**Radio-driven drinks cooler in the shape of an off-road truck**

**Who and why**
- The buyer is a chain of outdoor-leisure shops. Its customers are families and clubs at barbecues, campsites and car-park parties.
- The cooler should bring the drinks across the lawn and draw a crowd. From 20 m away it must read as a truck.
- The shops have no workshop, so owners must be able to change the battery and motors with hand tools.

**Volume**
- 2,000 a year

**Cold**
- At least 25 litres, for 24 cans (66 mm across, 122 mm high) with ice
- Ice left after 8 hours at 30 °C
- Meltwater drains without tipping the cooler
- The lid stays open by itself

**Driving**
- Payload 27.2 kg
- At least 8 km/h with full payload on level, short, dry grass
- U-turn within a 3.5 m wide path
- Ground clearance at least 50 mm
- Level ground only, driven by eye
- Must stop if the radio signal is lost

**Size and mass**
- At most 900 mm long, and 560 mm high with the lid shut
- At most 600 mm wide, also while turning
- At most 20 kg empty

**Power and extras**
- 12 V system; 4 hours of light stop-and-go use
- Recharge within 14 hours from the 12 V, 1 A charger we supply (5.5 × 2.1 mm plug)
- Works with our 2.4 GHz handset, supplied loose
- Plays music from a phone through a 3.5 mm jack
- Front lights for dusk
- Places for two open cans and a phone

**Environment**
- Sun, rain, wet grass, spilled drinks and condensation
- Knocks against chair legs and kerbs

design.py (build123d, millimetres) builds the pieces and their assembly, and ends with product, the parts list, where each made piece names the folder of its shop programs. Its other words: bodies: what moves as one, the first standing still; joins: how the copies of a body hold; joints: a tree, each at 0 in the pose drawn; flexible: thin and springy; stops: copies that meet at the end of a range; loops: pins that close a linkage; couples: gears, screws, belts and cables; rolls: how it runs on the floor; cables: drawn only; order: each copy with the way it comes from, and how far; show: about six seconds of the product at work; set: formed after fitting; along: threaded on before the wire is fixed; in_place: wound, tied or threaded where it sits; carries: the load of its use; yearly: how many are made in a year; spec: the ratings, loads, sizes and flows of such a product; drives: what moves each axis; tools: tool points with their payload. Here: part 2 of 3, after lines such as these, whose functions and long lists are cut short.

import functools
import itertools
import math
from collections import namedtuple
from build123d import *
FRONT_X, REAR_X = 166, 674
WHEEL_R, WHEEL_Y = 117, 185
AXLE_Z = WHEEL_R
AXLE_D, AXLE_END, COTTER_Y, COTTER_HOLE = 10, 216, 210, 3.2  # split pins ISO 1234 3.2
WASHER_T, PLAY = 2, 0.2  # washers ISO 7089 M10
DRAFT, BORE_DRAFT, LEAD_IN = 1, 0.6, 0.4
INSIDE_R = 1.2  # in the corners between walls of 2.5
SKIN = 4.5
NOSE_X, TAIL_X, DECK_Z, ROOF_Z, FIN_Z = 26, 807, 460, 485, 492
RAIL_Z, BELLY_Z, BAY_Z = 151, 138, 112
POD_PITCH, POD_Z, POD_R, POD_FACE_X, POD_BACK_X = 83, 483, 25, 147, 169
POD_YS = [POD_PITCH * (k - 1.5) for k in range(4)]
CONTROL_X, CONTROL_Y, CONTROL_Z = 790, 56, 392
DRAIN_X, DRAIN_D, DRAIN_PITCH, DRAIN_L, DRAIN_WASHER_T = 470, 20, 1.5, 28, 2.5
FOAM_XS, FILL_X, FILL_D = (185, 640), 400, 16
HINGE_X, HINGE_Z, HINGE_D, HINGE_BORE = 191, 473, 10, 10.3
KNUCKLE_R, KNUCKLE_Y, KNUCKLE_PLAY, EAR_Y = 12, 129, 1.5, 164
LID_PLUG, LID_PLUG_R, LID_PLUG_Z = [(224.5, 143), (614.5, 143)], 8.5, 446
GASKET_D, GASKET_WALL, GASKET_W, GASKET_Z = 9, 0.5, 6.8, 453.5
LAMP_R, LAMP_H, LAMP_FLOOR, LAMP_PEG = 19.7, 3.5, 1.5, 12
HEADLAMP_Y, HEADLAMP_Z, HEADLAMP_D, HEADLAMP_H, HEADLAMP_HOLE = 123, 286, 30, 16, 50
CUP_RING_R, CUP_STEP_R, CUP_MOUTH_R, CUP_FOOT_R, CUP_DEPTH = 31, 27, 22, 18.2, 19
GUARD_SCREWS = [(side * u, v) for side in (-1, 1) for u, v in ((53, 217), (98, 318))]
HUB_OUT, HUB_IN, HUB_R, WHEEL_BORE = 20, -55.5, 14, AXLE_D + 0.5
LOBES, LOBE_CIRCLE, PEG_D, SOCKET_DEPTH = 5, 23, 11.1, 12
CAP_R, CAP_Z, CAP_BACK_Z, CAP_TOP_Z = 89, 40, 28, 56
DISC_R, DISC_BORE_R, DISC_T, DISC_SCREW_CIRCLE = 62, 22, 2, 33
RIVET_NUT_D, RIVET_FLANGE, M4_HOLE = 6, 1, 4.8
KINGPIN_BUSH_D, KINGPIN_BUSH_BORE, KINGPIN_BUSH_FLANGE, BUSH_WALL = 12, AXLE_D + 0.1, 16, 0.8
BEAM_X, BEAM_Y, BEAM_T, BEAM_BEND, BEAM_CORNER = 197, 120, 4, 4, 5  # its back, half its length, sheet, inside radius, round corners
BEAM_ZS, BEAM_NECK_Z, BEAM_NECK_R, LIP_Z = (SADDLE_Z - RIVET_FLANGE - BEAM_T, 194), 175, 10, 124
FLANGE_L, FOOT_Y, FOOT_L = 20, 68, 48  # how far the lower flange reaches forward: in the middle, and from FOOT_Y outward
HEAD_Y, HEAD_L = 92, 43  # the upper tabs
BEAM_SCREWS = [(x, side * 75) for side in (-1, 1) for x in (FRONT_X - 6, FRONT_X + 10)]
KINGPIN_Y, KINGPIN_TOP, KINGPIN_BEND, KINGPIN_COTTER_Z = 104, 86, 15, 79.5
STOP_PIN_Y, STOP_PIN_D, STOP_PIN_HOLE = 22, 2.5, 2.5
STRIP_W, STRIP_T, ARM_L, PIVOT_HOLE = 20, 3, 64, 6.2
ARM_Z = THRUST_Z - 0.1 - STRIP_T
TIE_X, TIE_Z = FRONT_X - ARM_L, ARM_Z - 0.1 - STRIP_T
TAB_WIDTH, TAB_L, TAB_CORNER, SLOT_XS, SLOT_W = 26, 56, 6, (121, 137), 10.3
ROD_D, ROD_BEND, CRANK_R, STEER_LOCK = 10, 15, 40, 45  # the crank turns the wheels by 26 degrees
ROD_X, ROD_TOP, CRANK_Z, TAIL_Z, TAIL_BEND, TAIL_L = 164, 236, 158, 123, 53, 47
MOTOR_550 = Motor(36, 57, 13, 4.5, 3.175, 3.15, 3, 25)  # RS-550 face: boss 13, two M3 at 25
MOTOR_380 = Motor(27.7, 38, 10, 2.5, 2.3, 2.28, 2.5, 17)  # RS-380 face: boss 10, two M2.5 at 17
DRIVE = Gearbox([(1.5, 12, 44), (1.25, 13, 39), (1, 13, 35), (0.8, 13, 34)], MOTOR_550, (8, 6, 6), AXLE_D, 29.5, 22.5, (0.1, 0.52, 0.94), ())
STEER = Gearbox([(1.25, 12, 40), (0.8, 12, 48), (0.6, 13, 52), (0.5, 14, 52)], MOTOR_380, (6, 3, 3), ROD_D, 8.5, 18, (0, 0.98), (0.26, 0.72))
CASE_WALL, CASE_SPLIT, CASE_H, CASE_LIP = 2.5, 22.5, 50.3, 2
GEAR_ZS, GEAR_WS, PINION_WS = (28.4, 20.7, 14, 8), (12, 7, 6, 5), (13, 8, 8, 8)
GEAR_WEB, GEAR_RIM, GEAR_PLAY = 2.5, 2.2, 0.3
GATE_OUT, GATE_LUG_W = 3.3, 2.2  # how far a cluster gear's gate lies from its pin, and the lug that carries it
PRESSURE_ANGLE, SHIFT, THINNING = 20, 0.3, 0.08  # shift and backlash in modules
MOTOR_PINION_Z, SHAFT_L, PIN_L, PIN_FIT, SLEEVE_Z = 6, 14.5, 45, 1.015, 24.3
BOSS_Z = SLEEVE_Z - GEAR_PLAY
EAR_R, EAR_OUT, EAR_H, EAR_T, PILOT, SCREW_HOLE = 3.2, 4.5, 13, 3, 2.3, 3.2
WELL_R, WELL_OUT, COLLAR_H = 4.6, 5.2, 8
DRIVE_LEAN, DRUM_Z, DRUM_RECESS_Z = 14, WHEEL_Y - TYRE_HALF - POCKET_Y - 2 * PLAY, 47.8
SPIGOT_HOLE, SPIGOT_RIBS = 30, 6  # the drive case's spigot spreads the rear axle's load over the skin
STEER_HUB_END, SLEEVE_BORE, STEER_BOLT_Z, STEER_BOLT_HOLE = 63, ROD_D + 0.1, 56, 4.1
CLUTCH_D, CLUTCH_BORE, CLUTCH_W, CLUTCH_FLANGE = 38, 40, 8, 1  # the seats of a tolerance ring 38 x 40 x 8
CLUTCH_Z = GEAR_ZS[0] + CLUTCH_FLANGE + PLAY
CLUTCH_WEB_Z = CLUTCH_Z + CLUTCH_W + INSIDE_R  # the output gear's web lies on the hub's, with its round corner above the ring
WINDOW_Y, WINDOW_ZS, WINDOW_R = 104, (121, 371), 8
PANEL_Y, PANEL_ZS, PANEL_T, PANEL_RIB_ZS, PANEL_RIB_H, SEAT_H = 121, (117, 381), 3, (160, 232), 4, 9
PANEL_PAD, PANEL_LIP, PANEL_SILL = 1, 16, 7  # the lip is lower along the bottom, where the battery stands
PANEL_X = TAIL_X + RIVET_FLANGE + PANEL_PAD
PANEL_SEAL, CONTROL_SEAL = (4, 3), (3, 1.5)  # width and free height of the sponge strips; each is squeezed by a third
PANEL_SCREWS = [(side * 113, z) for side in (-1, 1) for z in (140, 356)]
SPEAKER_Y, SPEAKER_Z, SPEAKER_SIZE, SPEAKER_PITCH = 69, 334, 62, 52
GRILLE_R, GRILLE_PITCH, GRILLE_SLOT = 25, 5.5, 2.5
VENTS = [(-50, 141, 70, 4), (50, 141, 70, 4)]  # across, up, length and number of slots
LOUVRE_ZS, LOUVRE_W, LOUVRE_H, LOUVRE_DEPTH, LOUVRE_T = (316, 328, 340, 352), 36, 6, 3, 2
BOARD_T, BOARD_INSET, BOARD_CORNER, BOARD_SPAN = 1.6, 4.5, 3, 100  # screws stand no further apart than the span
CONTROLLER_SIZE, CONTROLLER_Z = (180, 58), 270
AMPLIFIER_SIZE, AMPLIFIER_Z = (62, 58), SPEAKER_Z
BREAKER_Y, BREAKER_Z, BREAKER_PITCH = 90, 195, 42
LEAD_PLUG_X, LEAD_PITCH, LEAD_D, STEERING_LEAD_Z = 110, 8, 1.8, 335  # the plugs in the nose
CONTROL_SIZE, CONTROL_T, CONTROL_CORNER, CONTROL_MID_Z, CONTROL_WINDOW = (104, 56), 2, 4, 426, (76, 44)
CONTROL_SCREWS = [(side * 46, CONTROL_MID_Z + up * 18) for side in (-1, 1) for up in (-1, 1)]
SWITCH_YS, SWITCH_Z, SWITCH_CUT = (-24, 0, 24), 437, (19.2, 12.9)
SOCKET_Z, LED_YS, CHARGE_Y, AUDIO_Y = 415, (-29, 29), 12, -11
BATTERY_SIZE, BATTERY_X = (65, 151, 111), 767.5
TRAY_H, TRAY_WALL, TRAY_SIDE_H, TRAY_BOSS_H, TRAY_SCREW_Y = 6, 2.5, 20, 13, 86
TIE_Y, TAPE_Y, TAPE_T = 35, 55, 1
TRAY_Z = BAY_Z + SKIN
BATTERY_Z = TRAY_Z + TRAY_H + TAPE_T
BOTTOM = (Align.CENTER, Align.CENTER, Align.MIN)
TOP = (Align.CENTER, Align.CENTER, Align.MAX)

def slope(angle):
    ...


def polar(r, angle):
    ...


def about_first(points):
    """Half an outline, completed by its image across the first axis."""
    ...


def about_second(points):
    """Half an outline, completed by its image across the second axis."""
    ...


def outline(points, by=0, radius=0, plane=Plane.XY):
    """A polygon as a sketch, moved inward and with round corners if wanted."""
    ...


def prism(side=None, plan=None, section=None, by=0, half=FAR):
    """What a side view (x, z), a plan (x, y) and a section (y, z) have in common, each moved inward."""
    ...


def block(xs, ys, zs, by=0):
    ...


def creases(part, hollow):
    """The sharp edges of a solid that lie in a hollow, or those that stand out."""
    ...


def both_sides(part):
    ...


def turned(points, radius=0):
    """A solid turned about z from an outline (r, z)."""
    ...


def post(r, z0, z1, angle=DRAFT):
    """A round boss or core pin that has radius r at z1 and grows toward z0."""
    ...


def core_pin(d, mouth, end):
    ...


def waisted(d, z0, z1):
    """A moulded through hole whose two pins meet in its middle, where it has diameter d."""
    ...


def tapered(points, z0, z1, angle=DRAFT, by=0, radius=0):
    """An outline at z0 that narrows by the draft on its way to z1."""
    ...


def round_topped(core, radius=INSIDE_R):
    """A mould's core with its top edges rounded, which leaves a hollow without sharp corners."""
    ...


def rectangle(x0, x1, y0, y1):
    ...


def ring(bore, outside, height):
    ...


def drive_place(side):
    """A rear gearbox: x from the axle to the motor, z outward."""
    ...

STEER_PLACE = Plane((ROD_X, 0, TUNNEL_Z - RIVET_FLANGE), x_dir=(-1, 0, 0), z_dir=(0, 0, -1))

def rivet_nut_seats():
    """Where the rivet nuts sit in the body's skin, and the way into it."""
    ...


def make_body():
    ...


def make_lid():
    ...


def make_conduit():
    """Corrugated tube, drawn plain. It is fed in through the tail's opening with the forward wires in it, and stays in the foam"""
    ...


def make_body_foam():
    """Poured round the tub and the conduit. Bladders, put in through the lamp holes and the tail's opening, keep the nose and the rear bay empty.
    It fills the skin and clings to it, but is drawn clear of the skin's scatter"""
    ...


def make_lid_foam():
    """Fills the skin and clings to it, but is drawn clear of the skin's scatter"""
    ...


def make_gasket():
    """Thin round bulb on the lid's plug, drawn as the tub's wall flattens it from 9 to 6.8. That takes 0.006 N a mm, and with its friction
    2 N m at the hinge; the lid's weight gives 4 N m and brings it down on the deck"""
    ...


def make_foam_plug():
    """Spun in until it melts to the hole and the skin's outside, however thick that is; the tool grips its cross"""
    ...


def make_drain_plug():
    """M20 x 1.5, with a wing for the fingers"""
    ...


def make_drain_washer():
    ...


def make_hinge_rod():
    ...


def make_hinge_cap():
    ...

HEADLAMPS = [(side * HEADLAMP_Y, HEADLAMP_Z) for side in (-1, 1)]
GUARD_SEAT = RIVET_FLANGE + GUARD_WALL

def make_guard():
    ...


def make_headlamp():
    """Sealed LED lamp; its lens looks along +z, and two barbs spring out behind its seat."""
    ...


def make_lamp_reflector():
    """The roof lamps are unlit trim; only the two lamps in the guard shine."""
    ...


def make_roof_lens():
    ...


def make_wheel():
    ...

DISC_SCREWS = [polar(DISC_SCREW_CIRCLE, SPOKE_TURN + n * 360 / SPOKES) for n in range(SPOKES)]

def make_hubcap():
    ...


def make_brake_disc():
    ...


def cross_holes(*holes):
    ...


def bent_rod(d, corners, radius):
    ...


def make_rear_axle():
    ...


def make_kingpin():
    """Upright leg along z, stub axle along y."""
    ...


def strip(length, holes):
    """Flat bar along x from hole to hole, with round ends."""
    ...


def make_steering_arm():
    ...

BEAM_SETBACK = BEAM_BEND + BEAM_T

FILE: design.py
BEAM_WEB_ZS = (BEAM_ZS[0] + BEAM_SETBACK, BEAM_ZS[1] - BEAM_SETBACK)
WHEEL_LOCK = math.asin(polar(CRANK_R, STEER_LOCK)[1] / ARM_L)
# at full lock the side of a steering arm meets the outer edge of a lip
LIP_YS = (FOOT_Y, KINGPIN_Y - (FRONT_X - BEAM_X + FOOT_L + BEAM_SETBACK) * math.tan(WHEEL_LOCK) - STRIP_W / 2 / math.cos(WHEEL_LOCK))


def beam_web():
    """The flat between the bends. It passes through a slot in the rails and under the steering gearbox."""
    foot, head = BEAM_WEB_ZS
    with BuildSketch() as web:
        add(outline(about_second([(BEAM_Y, foot), (BEAM_Y, head), (HEAD_Y, head), (HEAD_Y, BEAM_NECK_Z)])))
        fillet(web.vertices().filter_by(lambda v: v.Y == BEAM_NECK_Z), BEAM_NECK_R)
    return web.sketch


def beam_flange(k):
    """The flat of the lower flange (0), or of the two upper tabs (1): across, and forward from the beam's back."""
    lower = [(0, BEAM_SETBACK), (BEAM_Y, BEAM_SETBACK), (BEAM_Y, FOOT_L), (FOOT_Y, FOOT_L), (FOOT_Y, FLANGE_L), (0, FLANGE_L)]
    with BuildSketch() as flange:
        add(outline(rectangle(HEAD_Y, BEAM_Y, BEAM_SETBACK, HEAD_L) if k else lower))
        fillet(flange.vertices().filter_by(lambda v: v.X and v.Y > BEAM_SETBACK and (v.X, v.Y) != (FOOT_Y, FOOT_L)), BEAM_CORNER)
        with Locations((KINGPIN_Y, BEAM_X - FRONT_X)):
            Circle(KINGPIN_BUSH_D / 2, mode=Mode.SUBTRACT)
        if not k:
            with Locations(*[(y, BEAM_X - x) for x, y in BEAM_SCREWS if y > 0]):
                Circle(M4_HOLE / 2, mode=Mode.SUBTRACT)
        mirror(about=Plane.YZ)
    return flange.sketch


def beam_bend(ys, z, forward, start):
    """A quarter turn of the sheet about a line across the beam, from the angle start."""
    with BuildPart() as bend:
        with BuildSketch(Plane((ys[0], z, forward), x_dir=(0, 1, 0), z_dir=(1, 0, 0))):
            Circle(BEAM_SETBACK)
            Circle(BEAM_BEND, mode=Mode.SUBTRACT)
            Rectangle(BEAM_SETBACK, BEAM_SETBACK, rotation=start, align=Align.MIN, mode=Mode.INTERSECT)
        extrude(amount=ys[1] - ys[0])
    return bend.part


def make_axle_beam():
    """Carries both kingpins and takes their bending, so that the body's rails only rest on it. Its two lips are the steering's stops"""
    lip_top = BEAM_ZS[0] - BEAM_BEND
    with BuildPart() as beam:
        extrude(beam_web(), BEAM_T)
        for k, way in enumerate((1, -1)):
            extrude(Plane.XZ.offset(-BEAM_ZS[k]) * beam_flange(k), BEAM_T, dir=(0, way, 0))
        add([beam_bend((0, BEAM_Y), BEAM_WEB_ZS[0], BEAM_SETBACK, 180), beam_bend((HEAD_Y, BEAM_Y), BEAM_WEB_ZS[1], BEAM_SETBACK, 270),
             beam_bend(LIP_YS, lip_top, FOOT_L, 0), block(LIP_YS, (LIP_Z, lip_top), (FOOT_L + BEAM_BEND, FOOT_L + BEAM_SETBACK))])
        mirror(about=Plane.YZ)
    return beam.part


def make_kingpin_bush():
    """Slit nylon clip bearing; its flange, which stands on z = 0, is also the thrust face"""
    bore, r, flange, grip = KINGPIN_BUSH_BORE / 2, KINGPIN_BUSH_D / 2 - 0.02, KINGPIN_BUSH_FLANGE / 2, BEAM_T + 0.1
    with BuildPart() as bush:
        add(turned([(bore + LEAD_IN, BUSH_WALL), (flange, BUSH_WALL), (flange, 0), (r, 0), (r, -grip), (r + 0.4, -grip), (r - 0.3, -grip - 1.5),
                    (bore + 0.3, -grip - 1.5), (bore, -grip - 1), (bore, BUSH_WALL - LEAD_IN)]))
        Box(KINGPIN_BUSH_FLANGE, 2.5, 4 * BEAM_T, align=(Align.MIN, Align.CENTER, Align.CENTER), mode=Mode.SUBTRACT)
    return bush.part


def make_tie_bar():
    return strip(2 * KINGPIN_Y, (PIVOT_HOLE, PIVOT_HOLE))


def make_tie_tab():
    with BuildPart() as tab:
        with BuildSketch() as sketch:
            with Locations((-STRIP_W / 2, 0)):
                Rectangle(TAB_L, TAB_WIDTH, align=(Align.MIN, Align.CENTER))
            fillet(sketch.vertices().group_by(Axis.X)[-1], TAB_CORNER)
            with Locations((sum(SLOT_XS) / 2 - TIE_X, 0)):
                SlotCenterToCenter(SLOT_XS[1] - SLOT_XS[0], SLOT_W + 2 * BUSH_WALL + PLAY, mode=Mode.SUBTRACT)
        extrude(amount=STRIP_T)
    return tab.part


def make_slot_bush():
    """Oval nylon snap bushing, in which the steering crank slides"""
    length, width = SLOT_XS[1] - SLOT_XS[0], SLOT_W + 2 * BUSH_WALL
    with BuildPart() as bush:
        for z, out, depth, taper in ((0, 3, BUSH_WALL, 0), (0, 0, -STRIP_T - 0.1, 0), (-STRIP_T - 0.1, 1.2, -1.2, 25)):
            with BuildSketch(Plane.XY.offset(z)):
                SlotCenterToCenter(length, width + out)
            extrude(amount=depth, taper=taper)
        with BuildSketch():
            SlotCenterToCenter(length, SLOT_W)
        extrude(amount=2 * STRIP_T, both=True, mode=Mode.SUBTRACT)
    return bush.part


def steering_rod_corners():
    """From the top of the shaft, through the crank, to the end of the tail that keeps it in its slot."""
    down, back = polar(TAIL_L, TAIL_BEND)
    return [(0, 0, ROD_TOP), (0, 0, CRANK_Z), (-CRANK_R, 0, CRANK_Z), (-CRANK_R, 0, TAIL_Z), (back - CRANK_R, 0, TAIL_Z - down)]


STEER_BOLT_HEIGHT = STEER_PLACE.origin.Z - STEER_BOLT_Z


def make_steering_rod():
    with BuildPart() as crank:
        add(bent_rod(ROD_D, steering_rod_corners(), ROD_BEND))
        add(cross_holes(((0, 0, STEER_BOLT_HEIGHT), (0, 1, 0), STEER_BOLT_HOLE)), mode=Mode.SUBTRACT)
    return crank.part


def make_cotter_pin():
    """ISO 1234 3.2 x 16, along x through a rod on z, with its long leg bent over."""
    wire, gap, bend, eye, rod_r = 1.45, 0.03, 2, 1.5, AXLE_D / 2
    flare = math.degrees(math.acos((bend + gap) / (bend + eye)))
    with BuildPart() as pin:
        with BuildLine() as path:
            leg = Line((rod_r + 4, -gap), (-rod_r, -gap))
            for radius, angle in ((bend, flare), (eye, -180 - 2 * flare), (bend, flare)):
                leg = JernArc(leg @ 1, leg % 1, radius, angle)
            leg = Line(leg @ 1, (rod_r, gap))
            leg = JernArc(leg @ 1, leg % 1, bend, 100)
            Line(leg @ 1, leg @ 1 + (leg % 1) * 3)
        with BuildSketch(Plane.YZ.offset(rod_r + 4)):
            with Locations((-gap, 0)):
                Circle(wire)
                Rectangle(4, 4, align=(Align.MIN, Align.CENTER), mode=Mode.SUBTRACT)
        sweep(path=path.line)
    return pin.part


# ---------------------------------------------------------------- gearboxes

def centres(box):
    """Where the output, the three cluster gears and the motor lie along x."""
    return list(itertools.accumulate((module * (pinion + wheel) / 2 for module, pinion, wheel in box.stages), initial=0))


def ratio(box):
    return math.prod(wheel / pinion for _, pinion, wheel in box.stages)


def cluster_height(k):
    return GEAR_WS[k] + PINION_WS[k - 1]


def collar_d(box):
    return math.ceil(box.motor.d + 4.4) - 0.5


def output_top(box):
    """The output gear's face that runs under the cover."""
    return GEAR_ZS[0] + GEAR_WS[0] if box is DRIVE else CLUTCH_WEB_Z + GEAR_WEB


def head_r(box):
    module, _, wheel = box.stages[0]
    return module * wheel / 2 + 5


def rim_points(box, fractions, out=0):
    """Points along both straight sides of a case, from the output to the motor."""
    length, drop = centres(box)[-1], head_r(box) - box.end_r
    lean = math.degrees(math.acos(drop / length))
    points = [Vector(*polar(head_r(box) - f * drop + out, lean)) + Vector(f * length, 0) for f in fractions]
    return [(point.X, side * point.Y) for point in points for side in (1, -1)]


def rim_places(box, fractions, out):
    """The same with y pointing away from the case."""
    return [Location((x, y, 0), 0 if y > 0 else 180) for x, y in rim_points(box, fractions, out)]


def case_form(box, z0, z1, by=0):
    """The case's outline at z0, moved inward, narrowing toward z1."""
    a, b, c, d = rim_points(box, (0, 1), -by)
    with BuildPart() as form:
        with BuildSketch(Plane.XY.offset(z0)):
            with BuildLine():
                ThreePointArc(a, (by - head_r(box), 0), b)
                Line(b, d)
                ThreePointArc(d, (centres(box)[-1] + box.end_r - by, 0), c)
                Line(c, a)
            make_face()
        extrude(amount=z1 - z0, dir=(0, 0, 1))
        draft([face for face in form.faces() if abs(face.normal_at().Z) < 0.1], Plane((0, 0, z0), z_dir=(0, 0, z1 - z0)), DRAFT)
    return form.part


def root_r(module, teeth, shift):
    return module * (teeth / 2 - 1.25 + shift)


def axle_spigot():
    """Enters the body round the rear axle, which then runs in 32 of nylon and does not touch the skin."""
    r, boss_r = SPIGOT_HOLE / 2 - 0.1 - COLLAR_H * slope(DRAFT), AXLE_D / 2 + 2.5
    with BuildPart() as spigot:
        add(post(r, 0, -COLLAR_H))
        chamfer(spigot.edges().sort_by(Axis.Z)[0], LEAD_IN)
        add(post(r - 2, -COLLAR_H, 0), mode=Mode.SUBTRACT)
        add(post(boss_r, 0, -COLLAR_H))
        with PolarLocations(0, SPIGOT_RIBS):
            add(tapered(rectangle(boss_r - 1, r - 1, -0.8, 0.8), 0, 1 - COLLAR_H))
    return spigot.part


def gear_case(box):
    """The half that lies on the body and carries the motor."""
    *gear_xs, motor_x = centres(box)
    motor, lip_z = box.motor, CASE_SPLIT + CASE_LIP
    with BuildPart() as case:
        add(case_form(box, CASE_SPLIT, 0))
        add(case_form(box, CASE_SPLIT, lip_z, CASE_WALL / 2 + 0.1))
        with Locations(*rim_places(box, box.ears, EAR_OUT)):
            add(post(EAR_R - 0.2, CASE_SPLIT, CASE_SPLIT - EAR_H))
            add(tapered(rectangle(-1.2, 1.2, -EAR_OUT - 1.5, 0), CASE_SPLIT, CASE_SPLIT - EAR_H))
            add(core_pin(PILOT - 0.1, CASE_SPLIT, CASE_SPLIT - EAR_H + 2), mode=Mode.SUBTRACT)
        for place in rim_places(box, box.wells, WELL_OUT):
            with Locations(place):
                add(post(WELL_R + 1.8, CASE_SPLIT, 0))
                add(post(WELL_R, CASE_SPLIT, CASE_WALL), mode=Mode.SUBTRACT)
                Cylinder(M4_HOLE / 2, 10, mode=Mode.SUBTRACT)
        add(case_form(box, lip_z, CASE_WALL, CASE_WALL), mode=Mode.SUBTRACT)
        # bosses for the gear pins and the output's shaft
        for x, z, d in zip(gear_xs[1:], GEAR_ZS[1:], box.pins):
            with Locations((x, 0, 0)):
                add(post(d / 2 + 2, CASE_WALL, z - GEAR_PLAY))
                add(core_pin(d * PIN_FIT, z - GEAR_PLAY, CASE_WALL), mode=Mode.SUBTRACT)
        add(post(box.shaft_d / 2 + 2.8, CASE_WALL, BOSS_Z))
        if box is DRIVE:
            add(axle_spigot())
        add(waisted(AXLE_D + 0.2, -COLLAR_H, BOSS_Z) if box is DRIVE else core_pin(ROD_D + 0.2, BOSS_Z, CASE_WALL), mode=Mode.SUBTRACT)
        # motor seat; its collar enters the body and takes the reaction
        with Locations((motor_x, 0, 0)):
            add(post(collar_d(box) / 2 - COLLAR_H * slope(DRAFT), 0, -COLLAR_H))
            add(post(motor.d / 2 + 0.1, -COLLAR_H, 0), mode=Mode.SUBTRACT)
            Cylinder(motor.boss_d / 2 + 0.05, 10, mode=Mode.SUBTRACT)
            with GridLocations(0, motor.screw_pitch, 1, 2):
                Cylinder(motor.screw_d / 2 + 0.1, 10, mode=Mode.SUBTRACT)
    return case.part


def gear_cover(box):
    roof_z, gear_z = CASE_H - CASE_WALL, output_top(box) + GEAR_PLAY
    with BuildPart() as cover:
        add(case_form(box, CASE_SPLIT, CASE_H))
        with Locations(*rim_places(box, box.ears, EAR_OUT)):
            add(tapered(rectangle(-EAR_R - 0.5, EAR_R + 0.5, -EAR_OUT - 2, EAR_R + 0.5), CASE_SPLIT, CASE_SPLIT + EAR_T, radius=2))
            Cylinder(SCREW_HOLE / 2, 2 * CASE_H, mode=Mode.SUBTRACT)
        add(case_form(box, CASE_SPLIT, roof_z, CASE_WALL), mode=Mode.SUBTRACT)
        add(case_form(box, CASE_SPLIT, CASE_SPLIT + CASE_LIP + 0.2, CASE_WALL / 2), mode=Mode.SUBTRACT)
        # bosses for the gear pins, and the ring that keeps the output gear in
        for k, (x, d) in enumerate(zip(centres(box)[1:], box.pins), 1):
            boss_z = GEAR_ZS[k] + cluster_height(k) + GEAR_PLAY
            with Locations((x, 0, 0)):
                add(post(d / 2 + 2, roof_z, boss_z))
                add(core_pin(d * PIN_FIT, boss_z, roof_z), mode=Mode.SUBTRACT)
        add(post(box.hub_r + 2.3, roof_z, gear_z))
        add(core_pin(2 * box.hub_r + (1 if box is DRIVE else 0.7), CASE_H, gear_z), mode=Mode.SUBTRACT)
    return cover.part


def gear_outline(module, teeth, shift, turn, thinning):
    """Involute teeth; the first one's middle lies at the angle turn."""
    pressure = math.radians(PRESSURE_ANGLE)
    base, root, tip = module * teeth / 2 * math.cos(pressure), root_r(module, teeth, shift), module * (teeth / 2 + 1 + shift)

    def flank(r, side):
        roll = math.acos(min(base / r, 1))
        half = (math.pi / 2 + 2 * shift * math.tan(pressure) - thinning) / teeth + math.tan(pressure) - pressure - math.tan(roll) + roll
        return polar(r, turn + side * math.degrees(half))

    foot = base if base > root + 0.1 * module else root
    with BuildLine() as tooth:
        for side in (-1, 1):
            ThreePointArc(*[flank(r, side) for r in (foot, 0.6 * foot + 0.4 * tip, tip)])
            if foot > root:
                Line(flank(root, side), flank(foot, side))
        ThreePointArc(flank(tip, -1), polar(tip, turn), flank(tip, 1))
        ThreePointArc(flank(root, 1), polar(root, turn + 180 / teeth), Vector(flank(root, -1)).rotate(Axis.Z, 360 / teeth))
    return Face(Wire([edge.rotate(Axis.Z, 360 * k / teeth) for k in range(teeth) for edge in tooth.edges()]))


def toothed(module, teeth, shift, turn, z, depth):
    """Teeth from the mould's parting at z. Wide ones have draft, opposite on wheel and pinion, and get their backlash from it."""
    if abs(depth) <= PINION_WS[-1]:
        return Solid.extrude(gear_outline(module, teeth, shift, turn, THINNING), (0, 0, depth)).translate((0, 0, z))
    return Solid.extrude_taper(gear_outline(module, teeth, shift, turn, 0), (0, 0, depth), BORE_DRAFT).translate((0, 0, z))


def wheel_teeth(stage, z, width):
    """A gap of each wheel looks along +x, where it takes a tooth of its pinion."""
    module, _, teeth = stage
    return toothed(module, teeth, -SHIFT, 180 / teeth, z + width, -width)


def pinion_teeth(stage, z, width):
    module, teeth, _ = stage
    return toothed(module, teeth, SHIFT, 180, z, width)


def gate_r(box, k):
    """The gate of cluster gear k lies under its wheel. Its vestige circles between the case's boss and the next wheel, and meets neither."""
    return box.pins[k - 1] / 2 + GATE_OUT


def wheel_recess(box, k, hub_r):
    """The hollow between a wheel's hub and rim, which leaves a lug on the hub for the gate."""
    module, _, teeth = box.stages[k]
    rim_r, top, half = root_r(module, teeth, -SHIFT) - GEAR_RIM, GEAR_WS[k] - GEAR_WEB, GATE_LUG_W / 2
    lean = top * slope(1.5 * DRAFT)
    with BuildPart() as recess:
        add(turned([(hub_r, 0), (rim_r, 0), (rim_r - lean, top), (hub_r + lean, top)]))
        add(tapered(rectangle(0, gate_r(box, k) + half, -half, half), top, 0, radius=half - PLAY), mode=Mode.SUBTRACT)
    return round_topped(recess.part)


def cluster_gear(box, k):
    """The wheel of stage k under the pinion of the stage nearer the output."""
    bore = box.pins[k - 1] + 0.15
    with BuildPart() as gear:
        add([wheel_teeth(box.stages[k], 0, GEAR_WS[k]), pinion_teeth(box.stages[k - 1], GEAR_WS[k], PINION_WS[k - 1])])
        add(wheel_recess(box, k, bore / 2 + GEAR_RIM), mode=Mode.SUBTRACT)
        add(waisted(bore, 0, cluster_height(k)), mode=Mode.SUBTRACT)
    return gear.part


def motor_pinion(box):
    """It passes through the hole for the motor's boss, so a motor is changed with its pinion on."""
    with BuildPart() as pinion:
        add(pinion_teeth(box.stages[-1], 0, PINION_WS[-1]))
        Cylinder(box.motor.pinion_bore / 2, 2 * CASE_H, mode=Mode.SUBTRACT)
    return pinion.part


def make_drive_output_gear():
    """Runs on the axle; the five pegs on its drum plug into the wheel."""
    z, top, drum_r, bore_r, wall = GEAR_ZS[0], GEAR_ZS[0] + GEAR_WS[0], DRIVE.hub_r, AXLE_D / 2 + 0.1, GEAR_WEB
    recess_r, peg_r, peg_z = HUB_R + 1, PEG_D / 2, DRUM_Z + SOCKET_DEPTH - 0.5
    with BuildPart() as gear:
        add(wheel_teeth(DRIVE.stages[0], z, GEAR_WS[0]))
        add(post(drum_r, top, DRUM_Z, BORE_DRAFT))
        add(turned([(0, z), (drum_r - 1.6, z), (drum_r - 2, top), (drum_r - wall, DRUM_Z - wall), (recess_r + wall + 0.2, DRUM_Z - wall),
                    (recess_r + wall, DRUM_RECESS_Z - wall), (0, DRUM_RECESS_Z - wall)]), mode=Mode.SUBTRACT)
        add(post(recess_r, DRUM_Z, DRUM_RECESS_Z), mode=Mode.SUBTRACT)
        add(post(bore_r + wall, DRUM_RECESS_Z - wall, SLEEVE_Z))
        add(waisted(2 * bore_r, SLEEVE_Z, DRUM_RECESS_Z), mode=Mode.SUBTRACT)
        with BuildPart(mode=Mode.PRIVATE) as peg:
            add(post(peg_r, DRUM_Z, peg_z))
            chamfer(peg.edges().sort_by(Axis.Z)[-1], 1)
        with PolarLocations(LOBE_CIRCLE, LOBES):
            add(peg.part)
            add(post(peg_r - wall, DRUM_Z - wall, peg_z - wall), mode=Mode.SUBTRACT)
    return gear.part


def clutch_r(d, z):
    """Drum and bore have the same draft, and their size at the middle of the ring."""
    return d / 2 + (CLUTCH_Z + CLUTCH_W / 2 - z) * slope(BORE_DRAFT)


def steering_hub_blank():
    z, web_z, hub_r = GEAR_ZS[0], CLUTCH_WEB_Z, STEER.hub_r
    flange_r, seat_z = CLUTCH_BORE / 2 - 0.3, z + CLUTCH_FLANGE
    with BuildPart() as hub:
        add(turned([(0, z), (flange_r, z), (flange_r - 0.05, seat_z), (clutch_r(CLUTCH_D, seat_z), seat_z), (clutch_r(CLUTCH_D, web_z), web_z), (0, web_z)]))
        chamfer(hub.edges().sort_by(Axis.Z)[-1], LEAD_IN)
        add(post(CLUTCH_D / 2 - GEAR_WEB, z, web_z - GEAR_WEB), mode=Mode.SUBTRACT)
        add([post(hub_r, web_z, STEER_HUB_END, BORE_DRAFT), post(hub_r - 0.7, web_z, SLEEVE_Z)])
        fillet([edge for edge in creases(hub.part, True) if edge.center().Z > CLUTCH_Z], INSIDE_R)
        add(waisted(ROD_D - 0.5, SLEEVE_Z, STEER_HUB_END), mode=Mode.SUBTRACT)
    return hub.part


def make_steering_hub():
    """Bolted to the steering rod; the output gear drives its drum through the clutch ring."""
    with BuildPart() as hub:
        add(steering_hub_blank())
        Cylinder(SLEEVE_BORE / 2, 3 * STEER_HUB_END, mode=Mode.SUBTRACT)
        add(cross_holes(((0, 0, STEER_BOLT_Z), (0, 1, 0), STEER_BOLT_HOLE)), mode=Mode.SUBTRACT)
    return hub.part


def make_clutch_ring():
    """A split, wavy band that takes its seats' draft; they squeeze its long, soft waves by 0.25. It slips at 5.5 N m: above the motor's 4, below the 8 that break a tooth."""
    strip_t, wave_r, waves, squeeze, split = 0.4, 10, 10, 0.25, 2
    with BuildPart() as band:
        for z in (0, CLUTCH_W):
            with BuildSketch(Plane.XY.offset(z)):
                for wall, mode in ((0, Mode.ADD), (strip_t, Mode.SUBTRACT)):
                    with BuildSketch(mode=mode):
                        Circle(clutch_r(CLUTCH_D, CLUTCH_Z + z) + strip_t - wall)
                        with PolarLocations(clutch_r(CLUTCH_BORE, CLUTCH_Z + z) + squeeze - wave_r, waves, 180 / waves):
                            Circle(wave_r - wall)
                Rectangle(CLUTCH_BORE, split, align=(Align.MIN, Align.CENTER), mode=Mode.SUBTRACT)
        loft(ruled=True)
    return band.part


def make_steering_output_gear():
    """A toothed cup over the hub's drum. It has no stop and the steering no sensor, so it works on wherever a knock has left it."""
    z, teeth_z, top = GEAR_ZS[0], GEAR_ZS[0] + GEAR_WS[0], output_top(STEER)
    cup_r, bore_r = clutch_r(CLUTCH_BORE, CLUTCH_WEB_Z), STEER.hub_r + 0.4
    with BuildPart() as gear:
        add(wheel_teeth(STEER.stages[0], z, GEAR_WS[0]))
        # the web stands proud of the teeth, which leaves room for the cup's round corner
        add(turned([(0, teeth_z), (cup_r + GEAR_WEB, teeth_z), (cup_r + GEAR_WEB / 2, top), (0, top)]))
        add(round_topped(core_pin(2 * cup_r, z, CLUTCH_WEB_Z)), mode=Mode.SUBTRACT)
        # the bore's chamfer clears the fillet at the foot of the hub's sleeve
        add(post(bore_r, CLUTCH_WEB_Z, top), mode=Mode.SUBTRACT)
        chamfer(gear.edges(Select.LAST).sort_by(Axis.Z)[0], INSIDE_R)
    return gear.part


def motor_can(motor):
    """Face on z = 0, shaft along +z, two terminals behind."""
    r = motor.d / 2
    with BuildPart() as can:
        Cylinder(r, motor.length, align=TOP)
        fillet(can.edges().filter_by(GeomType.CIRCLE), 1)
        with Locations((0, 0, -motor.length - 3)):
            Cylinder(motor.boss_d / 2, motor.length + 3 + motor.boss_h, align=BOTTOM)
        with Locations((0, 0, 5 - motor.length)):
            Cylinder(motor.shaft_d / 2 + 0.03, 2 * motor.length, align=BOTTOM, mode=Mode.SUBTRACT)
        add(armature(motor, 0.3), mode=Mode.SUBTRACT)
        with GridLocations(0, motor.screw_pitch, 1, 2):
            Cylinder(motor.screw_d / 2, 5, align=TOP, mode=Mode.SUBTRACT)
        with Locations(*motor_terminals(motor)):
            Box(0.6, 4.8, 7, align=BOTTOM)
        with Locations(*[(0, side * r, -0.75 * motor.length) for side in (-1, 1)]):
            Box(10, 4, 4, mode=Mode.SUBTRACT)
    return can.part


def motor_terminals(motor):
    return [(side * (motor.d / 2 - 4), 0, -motor.length - 7) for side in (-1, 1)]


def armature(motor, gap=0):
    return turned(rectangle(0, 0.32 * motor.d + gap, -0.7 * motor.length - gap, gap - 7))


def motor_rotor(motor):
    with BuildPart() as rotor:
        add([armature(motor), turned(rectangle(0, motor.shaft_d / 2, 5.5 - motor.length, SHAFT_L))])
    return rotor.part


def make_drive_case():
    return gear_case(DRIVE)


def make_drive_cover():
    return gear_cover(DRIVE)


def make_drive_third_gear():
    return cluster_gear(DRIVE, 1)


def make_drive_second_gear():
    return cluster_gear(DRIVE, 2)


def make_drive_first_gear():
    return cluster_gear(DRIVE, 3)


def make_drive_pinion():
    return motor_pinion(DRIVE)


def make_drive_motor():
    return motor_can(MOTOR_550)


def make_drive_rotor():
    return motor_rotor(MOTOR_550)


def make_steering_case():
    return gear_case(STEER)


def make_steering_cover():
    return gear_cover(STEER)


def make_steering_third_gear():
    return cluster_gear(STEER, 1)


def make_steering_second_gear():
    return cluster_gear(STEER, 2)


def make_steering_first_gear():
    return cluster_gear(STEER, 3)


def make_steering_pinion():
    return motor_pinion(STEER)


def make_steering_motor():
    return motor_can(MOTOR_380)


def make_steering_rotor():
    return motor_rotor(MOTOR_380)


# ---------------------------------------------------------------- rear bay
# The access panel's x is the product's y, its y the height, its z points out of the tail.

def corners(y, z, size, inward=0):
    return [(y + a * (size[0] / 2 - inward), z + b * (size[1] / 2 - inward)) for a in (-1, 1) for b in (-1, 1)]


def board_holes(size, z=0):
    holes = corners(0, z, size, BOARD_INSET)
    return holes + [(0, up) for _, up in holes[:2] if size[0] > BOARD_SPAN]


SPEAKERS = [(side * SPEAKER_Y, SPEAKER_Z) for side in (-1, 1)]
SPEAKER_SCREWS = [at for y, z in SPEAKERS for at in corners(y, z, (SPEAKER_PITCH, SPEAKER_PITCH))]
BOARD_SCREWS = [*board_holes(CONTROLLER_SIZE, CONTROLLER_Z), *board_holes(AMPLIFIER_SIZE, AMPLIFIER_Z)]
BREAKER_SCREWS = [(BREAKER_Y, BREAKER_Z + side * BREAKER_PITCH / 2) for side in (-1, 1)]


def louvre_mouth():
    """The upper edge of a louvre's pocket, from the panel's face to the blade's tip: height and depth. The mould's halves meet on it."""
    return [(LOUVRE_H / 2 + z * slope(6), z) for z in (PANEL_T, -LOUVRE_DEPTH)]

def louvre(wall=0):
    """The pocket of a louvre, whose floor rises inward and sheds water; with wall, the blade and cheeks round it."""
    top, tip = louvre_mouth()
    if wall:
        back = tip[1] - wall
        section = [(-LOUVRE_H / 2 - wall / 2, 0), (tip[0] - wall / 2, back), (tip[0] - wall * slope(6), back), (LOUVRE_H / 2, 0)]
    else:
        section = [(-LOUVRE_H / 2 - 1, PANEL_T), (-LOUVRE_H / 2, PANEL_T / 2), tip, top]
    with BuildPart() as form:
        add(tapered(rectangle(-LOUVRE_W / 2 - wall, LOUVRE_W / 2 + wall, -2 * LOUVRE_H, 2 * LOUVRE_H), PANEL_T, -SEAT_H, 2))
        add(prism(section=section), mode=Mode.INTERSECT)
    return form.part


def make_access_panel():
    window = rectangle(-WINDOW_Y, WINDOW_Y, *WINDOW_ZS)
    with BuildPart() as panel:
        add(tapered(rectangle(-PANEL_Y, PANEL_Y, *PANEL_ZS), 0, PANEL_T, 2, radius=WINDOW_R))
        # lip that enters the body's window, and ribs across it
        add(tapered(window, 0, -PANEL_LIP, by=0.8, radius=WINDOW_R))
        add(tapered(window, -PANEL_LIP, 0, by=2.4, radius=WINDOW_R - 1.6), mode=Mode.SUBTRACT)
        add(prism(section=[(0, -PANEL_SILL), (PANEL_RIB_ZS[0], -PANEL_SILL), (PANEL_RIB_ZS[1], -2 * PANEL_LIP), (0, -2 * PANEL_LIP)]), mode=Mode.SUBTRACT)
        add([tapered(rectangle(1.5 - WINDOW_Y, WINDOW_Y - 1.5, z - 0.8, z + 0.8), 0, -PANEL_RIB_H) for z in PANEL_RIB_ZS])
        # air enters by the vents, below all electrics, and takes the motors' heat out through the louvres
        with Locations(*[(0, z) for z in LOUVRE_ZS]):
            add(louvre(LOUVRE_T))
            add(louvre(), mode=Mode.SUBTRACT)
        # speaker seats, grilles and vents
        with Locations(*SPEAKERS):
            add(post(SPEAKER_SIZE / 2 - 2, 0, -SEAT_H))
            add(post(SPEAKER_SIZE / 2 - 3.6, -SEAT_H, 0), mode=Mode.SUBTRACT)
        with BuildSketch():
            for k in range(-4, 5):
                with Locations(*[(y, z + k * GRILLE_PITCH) for y, z in SPEAKERS]):
                    SlotOverall(2 * math.sqrt(GRILLE_R ** 2 - (k * GRILLE_PITCH) ** 2), GRILLE_SLOT)
            for y, z, length, count in VENTS:
                with Locations((y, z)), GridLocations(0, GRILLE_PITCH, 1, count):
                    SlotOverall(length, GRILLE_SLOT)
        extrude(amount=PANEL_T, mode=Mode.SUBTRACT)
        # bosses for speakers, boards and breaker
        with Locations(*SPEAKER_SCREWS, *BOARD_SCREWS, *BREAKER_SCREWS):
            add(post(3, 0, -SEAT_H))
            add(core_pin(PILOT - 0.1, -SEAT_H, 0), mode=Mode.SUBTRACT)
        # pads that land on the rivet nuts and set the seal's squeeze
        with Locations(*PANEL_SCREWS):
            add(post(4.3, 0, -PANEL_PAD))
            Cylinder(M4_HOLE / 2, 2 * PANEL_T, mode=Mode.SUBTRACT)
    return panel.part


def seal(size, width, height):
    """A sponge strip laid round a window of the body; its sticky side is on z = 0."""
    with BuildPart() as strip_seal:
        with BuildSketch():
            for out, mode in ((PLAY + width, Mode.ADD), (PLAY, Mode.SUBTRACT)):
                RectangleRounded(size[0] + 2 * out, size[1] + 2 * out, WINDOW_R + out, mode=mode)
        extrude(amount=-height)
    return strip_seal.part


def make_panel_seal():
    """Over the top and down both sides; the bottom stays open, so that water runs out."""
    height = WINDOW_ZS[1] - WINDOW_ZS[0]
    with BuildPart() as arch:
        add(seal((2 * WINDOW_Y, height), *PANEL_SEAL))
        split(bisect_by=Plane.XZ.offset(height / 2 - WINDOW_R), keep=Keep.BOTTOM)
    return arch.part


def make_control_seal():
    return seal(CONTROL_WINDOW, *CONTROL_SEAL)


def make_lead_plug():
    """Both halves of a keyed, latching two-way plug, mated, along x; the wires are drawn through it"""
    with BuildPart() as plug:
        with BuildSketch(Plane.YZ):
            SlotCenterToCenter(LEAD_PITCH, 7, rotation=90)
        extrude(amount=14, both=True)
        with Locations((0, 4, 0)):
            Box(12, 2, 4)
        with Locations(*[(0, 0, side * LEAD_PITCH / 2) for side in (-1, 1)]):
            Cylinder(LEAD_D / 2 + 0.05, 30, rotation=(0, 90, 0), mode=Mode.SUBTRACT)
    return plug.part


def control_holes():
    """Across and up from the control panel's middle, and the diameter."""
    holes = [*[(y, z, M4_HOLE) for y, z in CONTROL_SCREWS], *[(y, SOCKET_Z, 5.1) for y in LED_YS], (CHARGE_Y, SOCKET_Z, 8.2), (AUDIO_Y, SOCKET_Z, 6.2)]
    return [(y, z - CONTROL_MID_Z, d) for y, z, d in holes]


def make_control_panel():
    with BuildPart() as panel:
        with BuildSketch():
            RectangleRounded(*CONTROL_SIZE, CONTROL_CORNER)
            with Locations(*[(y, SWITCH_Z - CONTROL_MID_Z) for y in SWITCH_YS]):
                Rectangle(*SWITCH_CUT, mode=Mode.SUBTRACT)
            for y, z, d in control_holes():
                with Locations((y, z)):
                    Circle(d / 2, mode=Mode.SUBTRACT)
        extrude(amount=CONTROL_T)
    return panel.part


def bare_board(size):
    with BuildPart() as board:
        with BuildSketch():
            RectangleRounded(*size, BOARD_CORNER)
            with Locations(*board_holes(size)):
                Circle(SCREW_HOLE / 2, mode=Mode.SUBTRACT)
        extrude(amount=BOARD_T)
    return board.part


def make_controller():
    return bare_board(CONTROLLER_SIZE)


def make_amplifier():
    return bare_board(AMPLIFIER_SIZE)


def tray_plan():
    x, y = BATTERY_SIZE[0] / 2, BATTERY_SIZE[1] / 2 + 0.5 + TRAY_WALL
    return about_first([(-x, y - 10), (12 - x, y), (x, y)])


def make_battery_tray():
    """A deck on a skirt, with side walls; the ties pass beneath it and the battery slides on from behind."""
    (x, y), deck = tray_plan()[2], TRAY_H - TRAY_WALL
    rib = rectangle(-1.2, 1.2, y - 1, TRAY_SCREW_Y)
    with BuildPart() as tray:
        add([tapered(tray_plan(), deck, 0), tapered(tray_plan(), deck, TRAY_H)])
        add(round_topped(tapered(tray_plan(), 0, deck, by=TRAY_WALL, radius=TRAY_WALL)), mode=Mode.SUBTRACT)
        add(both_sides(tapered(rectangle(-x - 2, x + 2, TIE_Y - 3.5, TIE_Y + 3.5), 0, deck, 5)), mode=Mode.SUBTRACT)
        add(both_sides(tapered(rectangle(14 - x, x - 1, y - TRAY_WALL, y - 0.2), TRAY_H, TRAY_SIDE_H)))
        feet = creases(tray.part, True).filter_by(Axis.X).group_by(Axis.Z)[-1]
        fillet(feet.filter_by(lambda edge: abs(edge.center().Y) < y - 1), INSIDE_R)
        add([*both_sides(tapered(rib, deck, TRAY_BOSS_H - 2)), *both_sides(tapered(rib, deck, 0))])
        with GridLocations(0, 2 * TRAY_SCREW_Y, 1, 2):
            add(turned([(0, 0), (4.2, 0), (4.26, deck), (4.1, TRAY_BOSS_H), (0, TRAY_BOSS_H)]))
        with GridLocations(0, 2 * TRAY_SCREW_Y, 1, 2):
            add(core_pin(3.2, 0, TRAY_BOSS_H - 2), mode=Mode.SUBTRACT)
    return tray.part


BATTERY_TERMINALS = [(-20, side * (BATTERY_SIZE[1] / 2 - 14), BATTERY_SIZE[2] + 6) for side in (-1, 1)]


def make_battery():
    """Lithium iron phosphate block with two 6.3 mm blades. It holds 16 cells 26650 and their protection"""
    with BuildPart() as battery:
        Box(*BATTERY_SIZE, align=BOTTOM)
        fillet(battery.edges().filter_by(Axis.Z), 3)
        with Locations(*BATTERY_TERMINALS):
            Box(6.3, 0.8, 6, align=TOP)
    return battery.part


def make_battery_tape():
    return block((-25, 25), (-9.5, 9.5), (0, TAPE_T))


def make_cable_tie():
    """Drawn tight round the battery and the tray's deck."""
    loop = rectangle(-BATTERY_SIZE[0] / 2, BATTERY_SIZE[0] / 2, TRAY_H - TRAY_WALL, TRAY_H + TAPE_T + BATTERY_SIZE[2])
    with BuildPart() as tie:
        extrude(outline(loop, -1.2, 1.2, Plane.XZ), 2.4, both=True)
        extrude(outline(loop, plane=Plane.XZ), 2.4, both=True, mode=Mode.SUBTRACT)
        with Locations((0, 0, loop[-1][1])):
            Box(8, 8, 5, align=BOTTOM)
    return tie.part


SPEAKER_TERMINALS = [(side * 6, -26, 12) for side in (-1, 1)]


def make_speaker():
    """Its flange lies on z = 0 and it sounds toward -z."""
    with BuildPart() as speaker:
        with BuildSketch():
            RectangleRounded(SPEAKER_SIZE, SPEAKER_SIZE, 5)
            with Locations(*corners(0, 0, (SPEAKER_PITCH, SPEAKER_PITCH))):
                Circle(SCREW_HOLE / 2, mode=Mode.SUBTRACT)
        extrude(amount=BOARD_T)
        add(turned([(0, BOARD_T), (28, BOARD_T), (17, 14), (19, 14), (19, 26), (0, 26)]))
        add(turned([(0, 0), (26, 0), (9, 9), (0, 6)]), mode=Mode.SUBTRACT)
        with Locations(*SPEAKER_TERMINALS):
            Box(2.8, 0.5, 11, align=TOP)
    return speaker.part


BREAKER_TERMINALS = [(0, side * 8, 24) for side in (-1, 1)]


def make_breaker():
    with BuildPart() as breaker:
        with BuildSketch():
            SlotCenterToCenter(BREAKER_PITCH, 10, rotation=90)
            with GridLocations(0, BREAKER_PITCH, 1, 2):
                Circle(SCREW_HOLE / 2, mode=Mode.SUBTRACT)
        extrude(amount=BOARD_T)
        Box(20, 32, 16, align=BOTTOM)
        with Locations(*BREAKER_TERMINALS):
            Box(6.3, 0.8, 8, align=TOP)
    return breaker.part


def make_rocker_switch():
    with BuildPart() as switch:
        Box(19, 12.7, 11, align=TOP)
        Box(21, 15, 2, align=BOTTOM)
        extrude(outline([(-8, 2), (8, 2), (8, 5.1), (0, 3.1), (-8, 2.6)], plane=Plane.XZ), 5, both=True)
        with Locations(*[(side * 3.5, 0, -11) for side in (-1, 1)]):
            Box(0.8, 4.8, 6.1, align=TOP)
        # barbs that spring out behind the panel
        for side in (-1, 1):
            extrude(outline([(side * 9.5, -CONTROL_T), (side * 10, -CONTROL_T), (side * 9.5, -8)], plane=Plane.XZ), 2, both=True)
    return switch.part


def panel_led():
    with BuildPart() as led:
        Cylinder(2.9, 1, align=BOTTOM)
        Cylinder(2.5, 6.1, align=BOTTOM)
        with Locations((0, 0, 6.1)):
            Sphere(2.5)
        with GridLocations(2.5, 0, 2, 1):
            Box(0.5, 0.5, 4, align=TOP)
    return led.part


def make_power_lamp():
    return panel_led()


def make_charging_lamp():
    return panel_led()


def make_charge_socket():
    """5.5 x 2.1 barrel socket, M8 x 1."""
    return turned([(0, -13), (3.25, -13), (3.25, -8), (4, -8), (4, 0), (5, 0), (5, 2), (2.85, 2), (2.85, -7), (1, -7), (1, 0), (0, 0)])


def make_audio_socket():
    """3.5 mm stereo socket, M6 x 0.5."""
    return turned([(0, -16), (2.6, -16), (2.6, -7), (3, -7), (3, 0), (4.5, 0), (4.5, 1.5), (1.8, 1.5), (1.8, -13), (0, -13)])


# ---------------------------------------------------------------- standard fasteners

def pan_screw(d, length, head_d, head_h, point=0):
    """A pan head screw with a cross recess; one with a point cuts its own thread."""
    tip = (0.1 * d, point) if point else (0.4 * d, 0.12 * d)
    with BuildPart() as screw:
        add(turned([(0, -length), (tip[0], -length), (d / 2, tip[1] - length), (d / 2, 0), (head_d / 2, 0), (head_d / 2, head_h), (0, head_h)]))
        fillet(screw.edges().sort_by(Axis.Z)[-1], head_h / 2)
        with Locations((0, 0, head_h)):
            for turn in (0, 90):
                Box(0.5 * head_d, 0.2 * d, head_h / 2, rotation=(0, 0, turn), align=TOP, mode=Mode.SUBTRACT)
    return screw.part


def nut(d, flats, height, collar=0):
    with BuildPart() as hexagon:
        with BuildSketch():
            RegularPolygon(flats / 2, 6, major_radius=False)
        extrude(amount=height)
        if collar:
            Cylinder(0.46 * flats, height + collar, align=BOTTOM)
        Cylinder(d / 2, 4 * height, mode=Mode.SUBTRACT)
    return hexagon.part


def dowel(d, length):
    return turned([(0, 0), (0.4 * d, 0), (d / 2, d / 10), (d / 2, length - d / 10), (0.4 * d, length), (0, length)])


def make_panel_screw():
    return pan_screw(4, 16, 8, 3.1)


def make_steering_bolt():
    with BuildPart() as bolt:
        add(turned([(0, -25), (1.55, -25), (2, -24.5), (2, 0), (3.5, 0), (3.5, 3.6), (3.15, 4), (0, 4)]))
        with BuildSketch(Plane.XY.offset(4)):
            RegularPolygon(1.5, 6, major_radius=False)
        extrude(amount=-2.2, mode=Mode.SUBTRACT)
    return bolt.part


def make_pivot_bolt():
    return pan_screw(6, 16, 12, 4.6)


def make_drive_motor_screw():
    return pan_screw(3, 6, 5.6, 2.4)


def make_steering_motor_screw():
    return pan_screw(2.5, 6, 5, 2.1)


def make_case_screw():
    return pan_screw(2.9, 13, 5.5, 2.4, 2.3)


def make_disc_screw():
    return pan_screw(2.9, 9.5, 5.5, 2.4, 2.3)


def make_board_screw():
    return pan_screw(2.9, 9.5, 5.5, 2.4, 2.3)


def make_tray_screw():
    return pan_screw(4.2, 13, 8, 3.5, 3.4)


def make_steering_nut():
    return nut(4, 7, 3.2, 1.8)


def make_pivot_nut():
    return nut(6, 10, 5.2, 1.8)


def make_charge_socket_nut():
    return nut(8, 13, 4)


def make_audio_socket_nut():
    return nut(6, 8, 2)


def make_washer():
    return ring(10.5, 20, WASHER_T)


def make_large_gear_pin():
    return dowel(8, PIN_L)


def make_gear_pin():
    return dowel(6, PIN_L)


def make_small_gear_pin():
    """A hardened dowel, ISO 8734: it is borne at its ends and takes the steering's stall at either lock"""
    return dowel(3, PIN_L)


def make_stop_pin():
    with BuildPart() as pin:
        add(dowel(STOP_PIN_D, 16))
        Cylinder(STOP_PIN_D / 2 - 0.5, 32, mode=Mode.SUBTRACT)
        Box(STOP_PIN_D, 0.3, 32, align=(Align.MIN, Align.CENTER, Align.CENTER), mode=Mode.SUBTRACT)
    return pin.part


def make_rivet_nut():
    """M4, as set: its shank has bulged behind the skin."""
    r = RIVET_NUT_D / 2
    return turned([(2.3, RIVET_FLANGE), (4.5, RIVET_FLANGE), (4.5, 0), (r, 0), (r, -SKIN), (4, -SKIN), (4, -SKIN - 1.2), (r, -SKIN - 1.2), (r, -11.5), (2, -11.5), (2, -5.5), (2.3, -5.5)])


# ---------------------------------------------------------------- where the pieces go

SIDES = {"left": -1, "right": 1}
UP, DOWN, FORE, AFT = (0, 0, 1), (0, 0, -1), (-1, 0, 0), (1, 0, 0)


def facing(at, way, x_dir=None):
    return Plane(at, x_dir=x_dir, z_dir=way).location


def within(places, points, turn=(0, 0, 0)):
    """The same points in each of several places."""
    return [place * Location(at, turn) for place in places for at in points]


def on_axle(x, y, side, x_dir=None):
    return facing((x, side * y, AXLE_Z), (0, side, 0), x_dir or (-side, 0, 0))


OVER = (180, 0, 0)
CORNERS = [(x, side) for x in (FRONT_X, REAR_X) for side in SIDES.values()]
WHEELS = [on_axle(x, WHEEL_Y, side, drive_place(side).x_dir) for x, side in CORNERS]
CAPS = [place * Rot(0, 0, DRIVE_LEAN - 90) for place in WHEELS]
KINGPINS = [Location((FRONT_X, side * KINGPIN_Y, AXLE_Z), 90 - 90 * side) for side in SIDES.values()]
DRIVES = [drive_place(side).location for side in SIDES.values()]
STEERING = STEER_PLACE.location
GUARD = facing((NOSE_X, 0, 0), FORE, (0, -1, 0))
PODS = [facing((POD_FACE_X, y, POD_Z), FORE, (0, -1, 0)) for y in POD_YS]
BEAM = facing((BEAM_X, 0, 0), FORE, (0, -1, 0))
PANEL = facing((PANEL_X, 0, 0), AFT, (0, 1, 0))
CONTROLS = facing((CONTROL_X + RIVET_FLANGE, 0, 0), AFT, (0, 1, 0))
TRAY = Location((BATTERY_X, 0, TRAY_Z))
BATTERY = Location((BATTERY_X, 0, BATTERY_Z))


def behind_panel(y, z, depth=SEAT_H):
    return facing((PANEL_X - depth, y, z), FORE, (0, -1, 0))


CONTROLLER, AMPLIFIER = behind_panel(0, CONTROLLER_Z), behind_panel(0, AMPLIFIER_Z)
LEAD_PLUGS = [(LEAD_PLUG_X, -HEADLAMP_Y, HEADLAMP_Z), (LEAD_PLUG_X, 0, STEERING_LEAD_Z), (LEAD_PLUG_X, HEADLAMP_Y, HEADLAMP_Z)]


def train(box, k):
    """The foot of gear k, counted from the output; the motor is the last."""
    return Pos(centres(box)[k], 0, (*GEAR_ZS, 0)[k])


def gear_pins(box, d):
    return [(x, 0, CASE_WALL) for x, pin in zip(centres(box)[1:], box.pins) if pin == d]


def motor_screws(box):
    return [(centres(box)[-1], side * box.motor.screw_pitch / 2, CASE_WALL) for side in (-1, 1)]


def case_screws(box):
    return [(x, y, CASE_SPLIT + EAR_T) for x, y in rim_points(box, box.ears, EAR_OUT)]


PANEL_SCREW_PLACES = [*within([GUARD], [(-y, z, GUARD_SEAT) for y, z in GUARD_SCREWS]),
                      *within([STEERING], [(x, y, CASE_WALL) for x, y in rim_points(STEER, STEER.wells, WELL_OUT)]),
                      *within([PANEL], [(y, z, PANEL_T) for y, z in PANEL_SCREWS]),
                      *within([CONTROLS], [(y, z, CONTROL_T) for y, z in CONTROL_SCREWS]),
                      *[facing((x, y, BEAM_ZS[0]), DOWN) for x, y in BEAM_SCREWS]]
KINGPIN_BUSH_PLACES = [facing((FRONT_X, side * KINGPIN_Y, z), way, AFT) for z, way in zip(BEAM_ZS, (DOWN, UP)) for side in SIDES.values()]
WASHER_PLACES = [*[on_axle(x, WHEEL_Y + HUB_OUT + PLAY, side) for x, side in CORNERS],
                 *[on_axle(FRONT_X, WHEEL_Y + HUB_IN - PLAY - WASHER_T, side) for side in SIDES.values()]]
COTTER_PLACES = [*[on_axle(x, COTTER_Y, side, AFT) for x, side in CORNERS], *within(KINGPINS, [(0, 0, KINGPIN_COTTER_Z)])]

if __name__ == "__main__":
    body = make_body()
    lid = make_lid()
    body_foam = make_body_foam()
    lid_foam = make_lid_foam()
    conduit = make_conduit()
    lead_plug = make_lead_plug()
    gasket = make_gasket()
    foam_plug = make_foam_plug()
    drain_plug = make_drain_plug()
    drain_washer = make_drain_washer()
    hinge_rod = make_hinge_rod()
    hinge_cap = make_hinge_cap()
    guard = make_guard()
    headlamp = make_headlamp()
    lamp_reflector = make_lamp_reflector()
    roof_lens = make_roof_lens()
    wheel = make_wheel()
    hubcap = make_hubcap()
    brake_disc = make_brake_disc()
    rear_axle = make_rear_axle()
    axle_beam = make_axle_beam()
    kingpin_bush = make_kingpin_bush()
    kingpin = make_kingpin()
    steering_arm = make_steering_arm()
    tie_bar = make_tie_bar()
    tie_tab = make_tie_tab()
    slot_bush = make_slot_bush()
    steering_rod = make_steering_rod()
    cotter_pin = make_cotter_pin()
    drive_output_gear = make_drive_output_gear()
    steering_output_gear = make_steering_output_gear()
    steering_hub = make_steering_hub()
    clutch_ring = make_clutch_ring()
    drive_case = make_drive_case()
    drive_cover = make_drive_cover()
    drive_third_gear = make_drive_third_gear()
    drive_second_gear = make_drive_second_gear()
    drive_first_gear = make_drive_first_gear()
    drive_pinion = make_drive_pinion()
    drive_motor = make_drive_motor()
    drive_rotor = make_drive_rotor()
    steering_case = make_steering_case()
    steering_cover = make_steering_cover()
    steering_third_gear = make_steering_third_gear()
    steering_second_gear = make_steering_second_gear()
    steering_first_gear = make_steering_first_gear()
    steering_pinion = make_steering_pinion()
    steering_motor = make_steering_motor()
    steering_rotor = make_steering_rotor()
    access_panel = make_access_panel()
    panel_seal = make_panel_seal()
    control_panel = make_control_panel()
    control_seal = make_control_seal()
    controller = make_controller()
    amplifier = make_amplifier()
    battery_tray = make_battery_tray()
    battery = make_battery()
    battery_tape = make_battery_tape()
    cable_tie = make_cable_tie()
    speaker = make_speaker()
    breaker = make_breaker()
    rocker_switch = make_rocker_switch()
    power_lamp = make_power_lamp()
    charging_lamp = make_charging_lamp()
    charge_socket = make_charge_socket()
    audio_socket = make_audio_socket()
    panel_screw = make_panel_screw()
    steering_bolt = make_steering_bolt()
    pivot_bolt = make_pivot_bolt()
    drive_motor_screw = make_drive_motor_screw()
    steering_motor_screw = make_steering_motor_screw()
    case_screw = make_case_screw()
    disc_screw = make_disc_screw()
    board_screw = make_board_screw()
    tray_screw = make_tray_screw()
    steering_nut = make_steering_nut()
    pivot_nut = make_pivot_nut()
    charge_socket_nut = make_charge_socket_nut()
    audio_socket_nut = make_audio_socket_nut()
    washer = make_washer()
    large_gear_pin = make_large_gear_pin()
    gear_pin = make_gear_pin()
    small_gear_pin = make_small_gear_pin()
    stop_pin = make_stop_pin()
    rivet_nut = make_rivet_nut()

    assembly = Compound(children=[
        Location() * body,  # Body-1
        Location() * body_foam,  # Body foam-1
        Location() * conduit,  # Conduit-1
        *[Pos(*at) * lead_plug for at in LEAD_PLUGS],  # Lead plug
        Location() * lid,  # Lid-1
        Location() * lid_foam,  # Lid foam-1
        Pos(0, 0, GASKET_Z) * gasket,  # Gasket-1
        *[facing((FILL_X, 0, z), DOWN) * foam_plug for z in (BELLY_Z, LID_PLUG_Z)],  # Foam plug
        facing((DRAIN_X, 0, BELLY_Z), DOWN) * drain_washer,  # Drain washer-1
        facing((DRAIN_X, 0, BELLY_Z - DRAIN_WASHER_T + 0.4), DOWN, AFT) * drain_plug,  # Drain plug-1
        facing((HINGE_X, 0, HINGE_Z), (0, 1, 0)) * hinge_rod,  # Hinge rod-1
        *[facing((HINGE_X, side * (EAR_Y + PLAY), HINGE_Z), (0, side, 0), UP) * hinge_cap for side in SIDES.values()],  # Hinge cap
        *[facing(at, -Vector(way)) * rivet_nut for at, way in rivet_nut_seats()],  # Rivet nut
        *[place * panel_screw for place in PANEL_SCREW_PLACES],  # Panel screw

        GUARD * guard,  # Guard-1
        *[GUARD * Pos(u, v, -CUP_DEPTH) * headlamp for u, v in HEADLAMPS],  # Headlamp
        *[pod * lamp_reflector for pod in PODS],  # Lamp reflector
        *[pod * Pos(0, 0, LAMP_FLOOR) * roof_lens for pod in PODS],  # Roof lens

        *[place * wheel for place in WHEELS],  # Wheel
        *[cap * hubcap for cap in CAPS],  # Hubcap
        *[cap * Pos(0, 0, CAP_BACK_Z - DISC_T) * brake_disc for cap in CAPS],  # Brake disc
        *[place * disc_screw for place in within(CAPS, [(x, y, CAP_BACK_Z - DISC_T) for x, y in DISC_SCREWS], OVER)],  # Disc screw
        *[place * washer for place in WASHER_PLACES],  # Washer
        *[place * cotter_pin for place in COTTER_PLACES],  # Cotter pin
        on_axle(REAR_X, 0, 1) * rear_axle,  # Rear axle-1

        BEAM * axle_beam,  # Axle beam-1
        *[place * kingpin_bush for place in KINGPIN_BUSH_PLACES],  # Kingpin bush
        *[place * kingpin for place in KINGPINS],  # Kingpin
        *[place * stop_pin for place in within(KINGPINS, [(-8, STOP_PIN_Y, 0)], (0, 90, 0))],  # Stop pin
        *[Pos(TIE_X, side * KINGPIN_Y, ARM_Z) * steering_arm for side in SIDES.values()],  # Steering arm
        Location((TIE_X, -KINGPIN_Y, TIE_Z), 90) * tie_bar,  # Tie bar-1
        Pos(TIE_X, 0, TIE_Z + STRIP_T) * tie_tab,  # Tie tab-1
        Pos(sum(SLOT_XS) / 2, 0, TIE_Z + 2 * STRIP_T) * slot_bush,  # Slot bush-1
        *[Pos(TIE_X, side * KINGPIN_Y, ARM_Z + STRIP_T) * pivot_bolt for side in SIDES.values()],  # Pivot bolt
        *[Location((TIE_X, side * KINGPIN_Y, TIE_Z - 0.1), OVER) * pivot_nut for side in SIDES.values()],  # Pivot nut
        Pos(ROD_X, 0, 0) * steering_rod,  # Steering rod-1
        facing((ROD_X, -STEER.hub_r - 0.1, STEER_BOLT_HEIGHT), (0, -1, 0)) * steering_bolt,  # Steering bolt-1
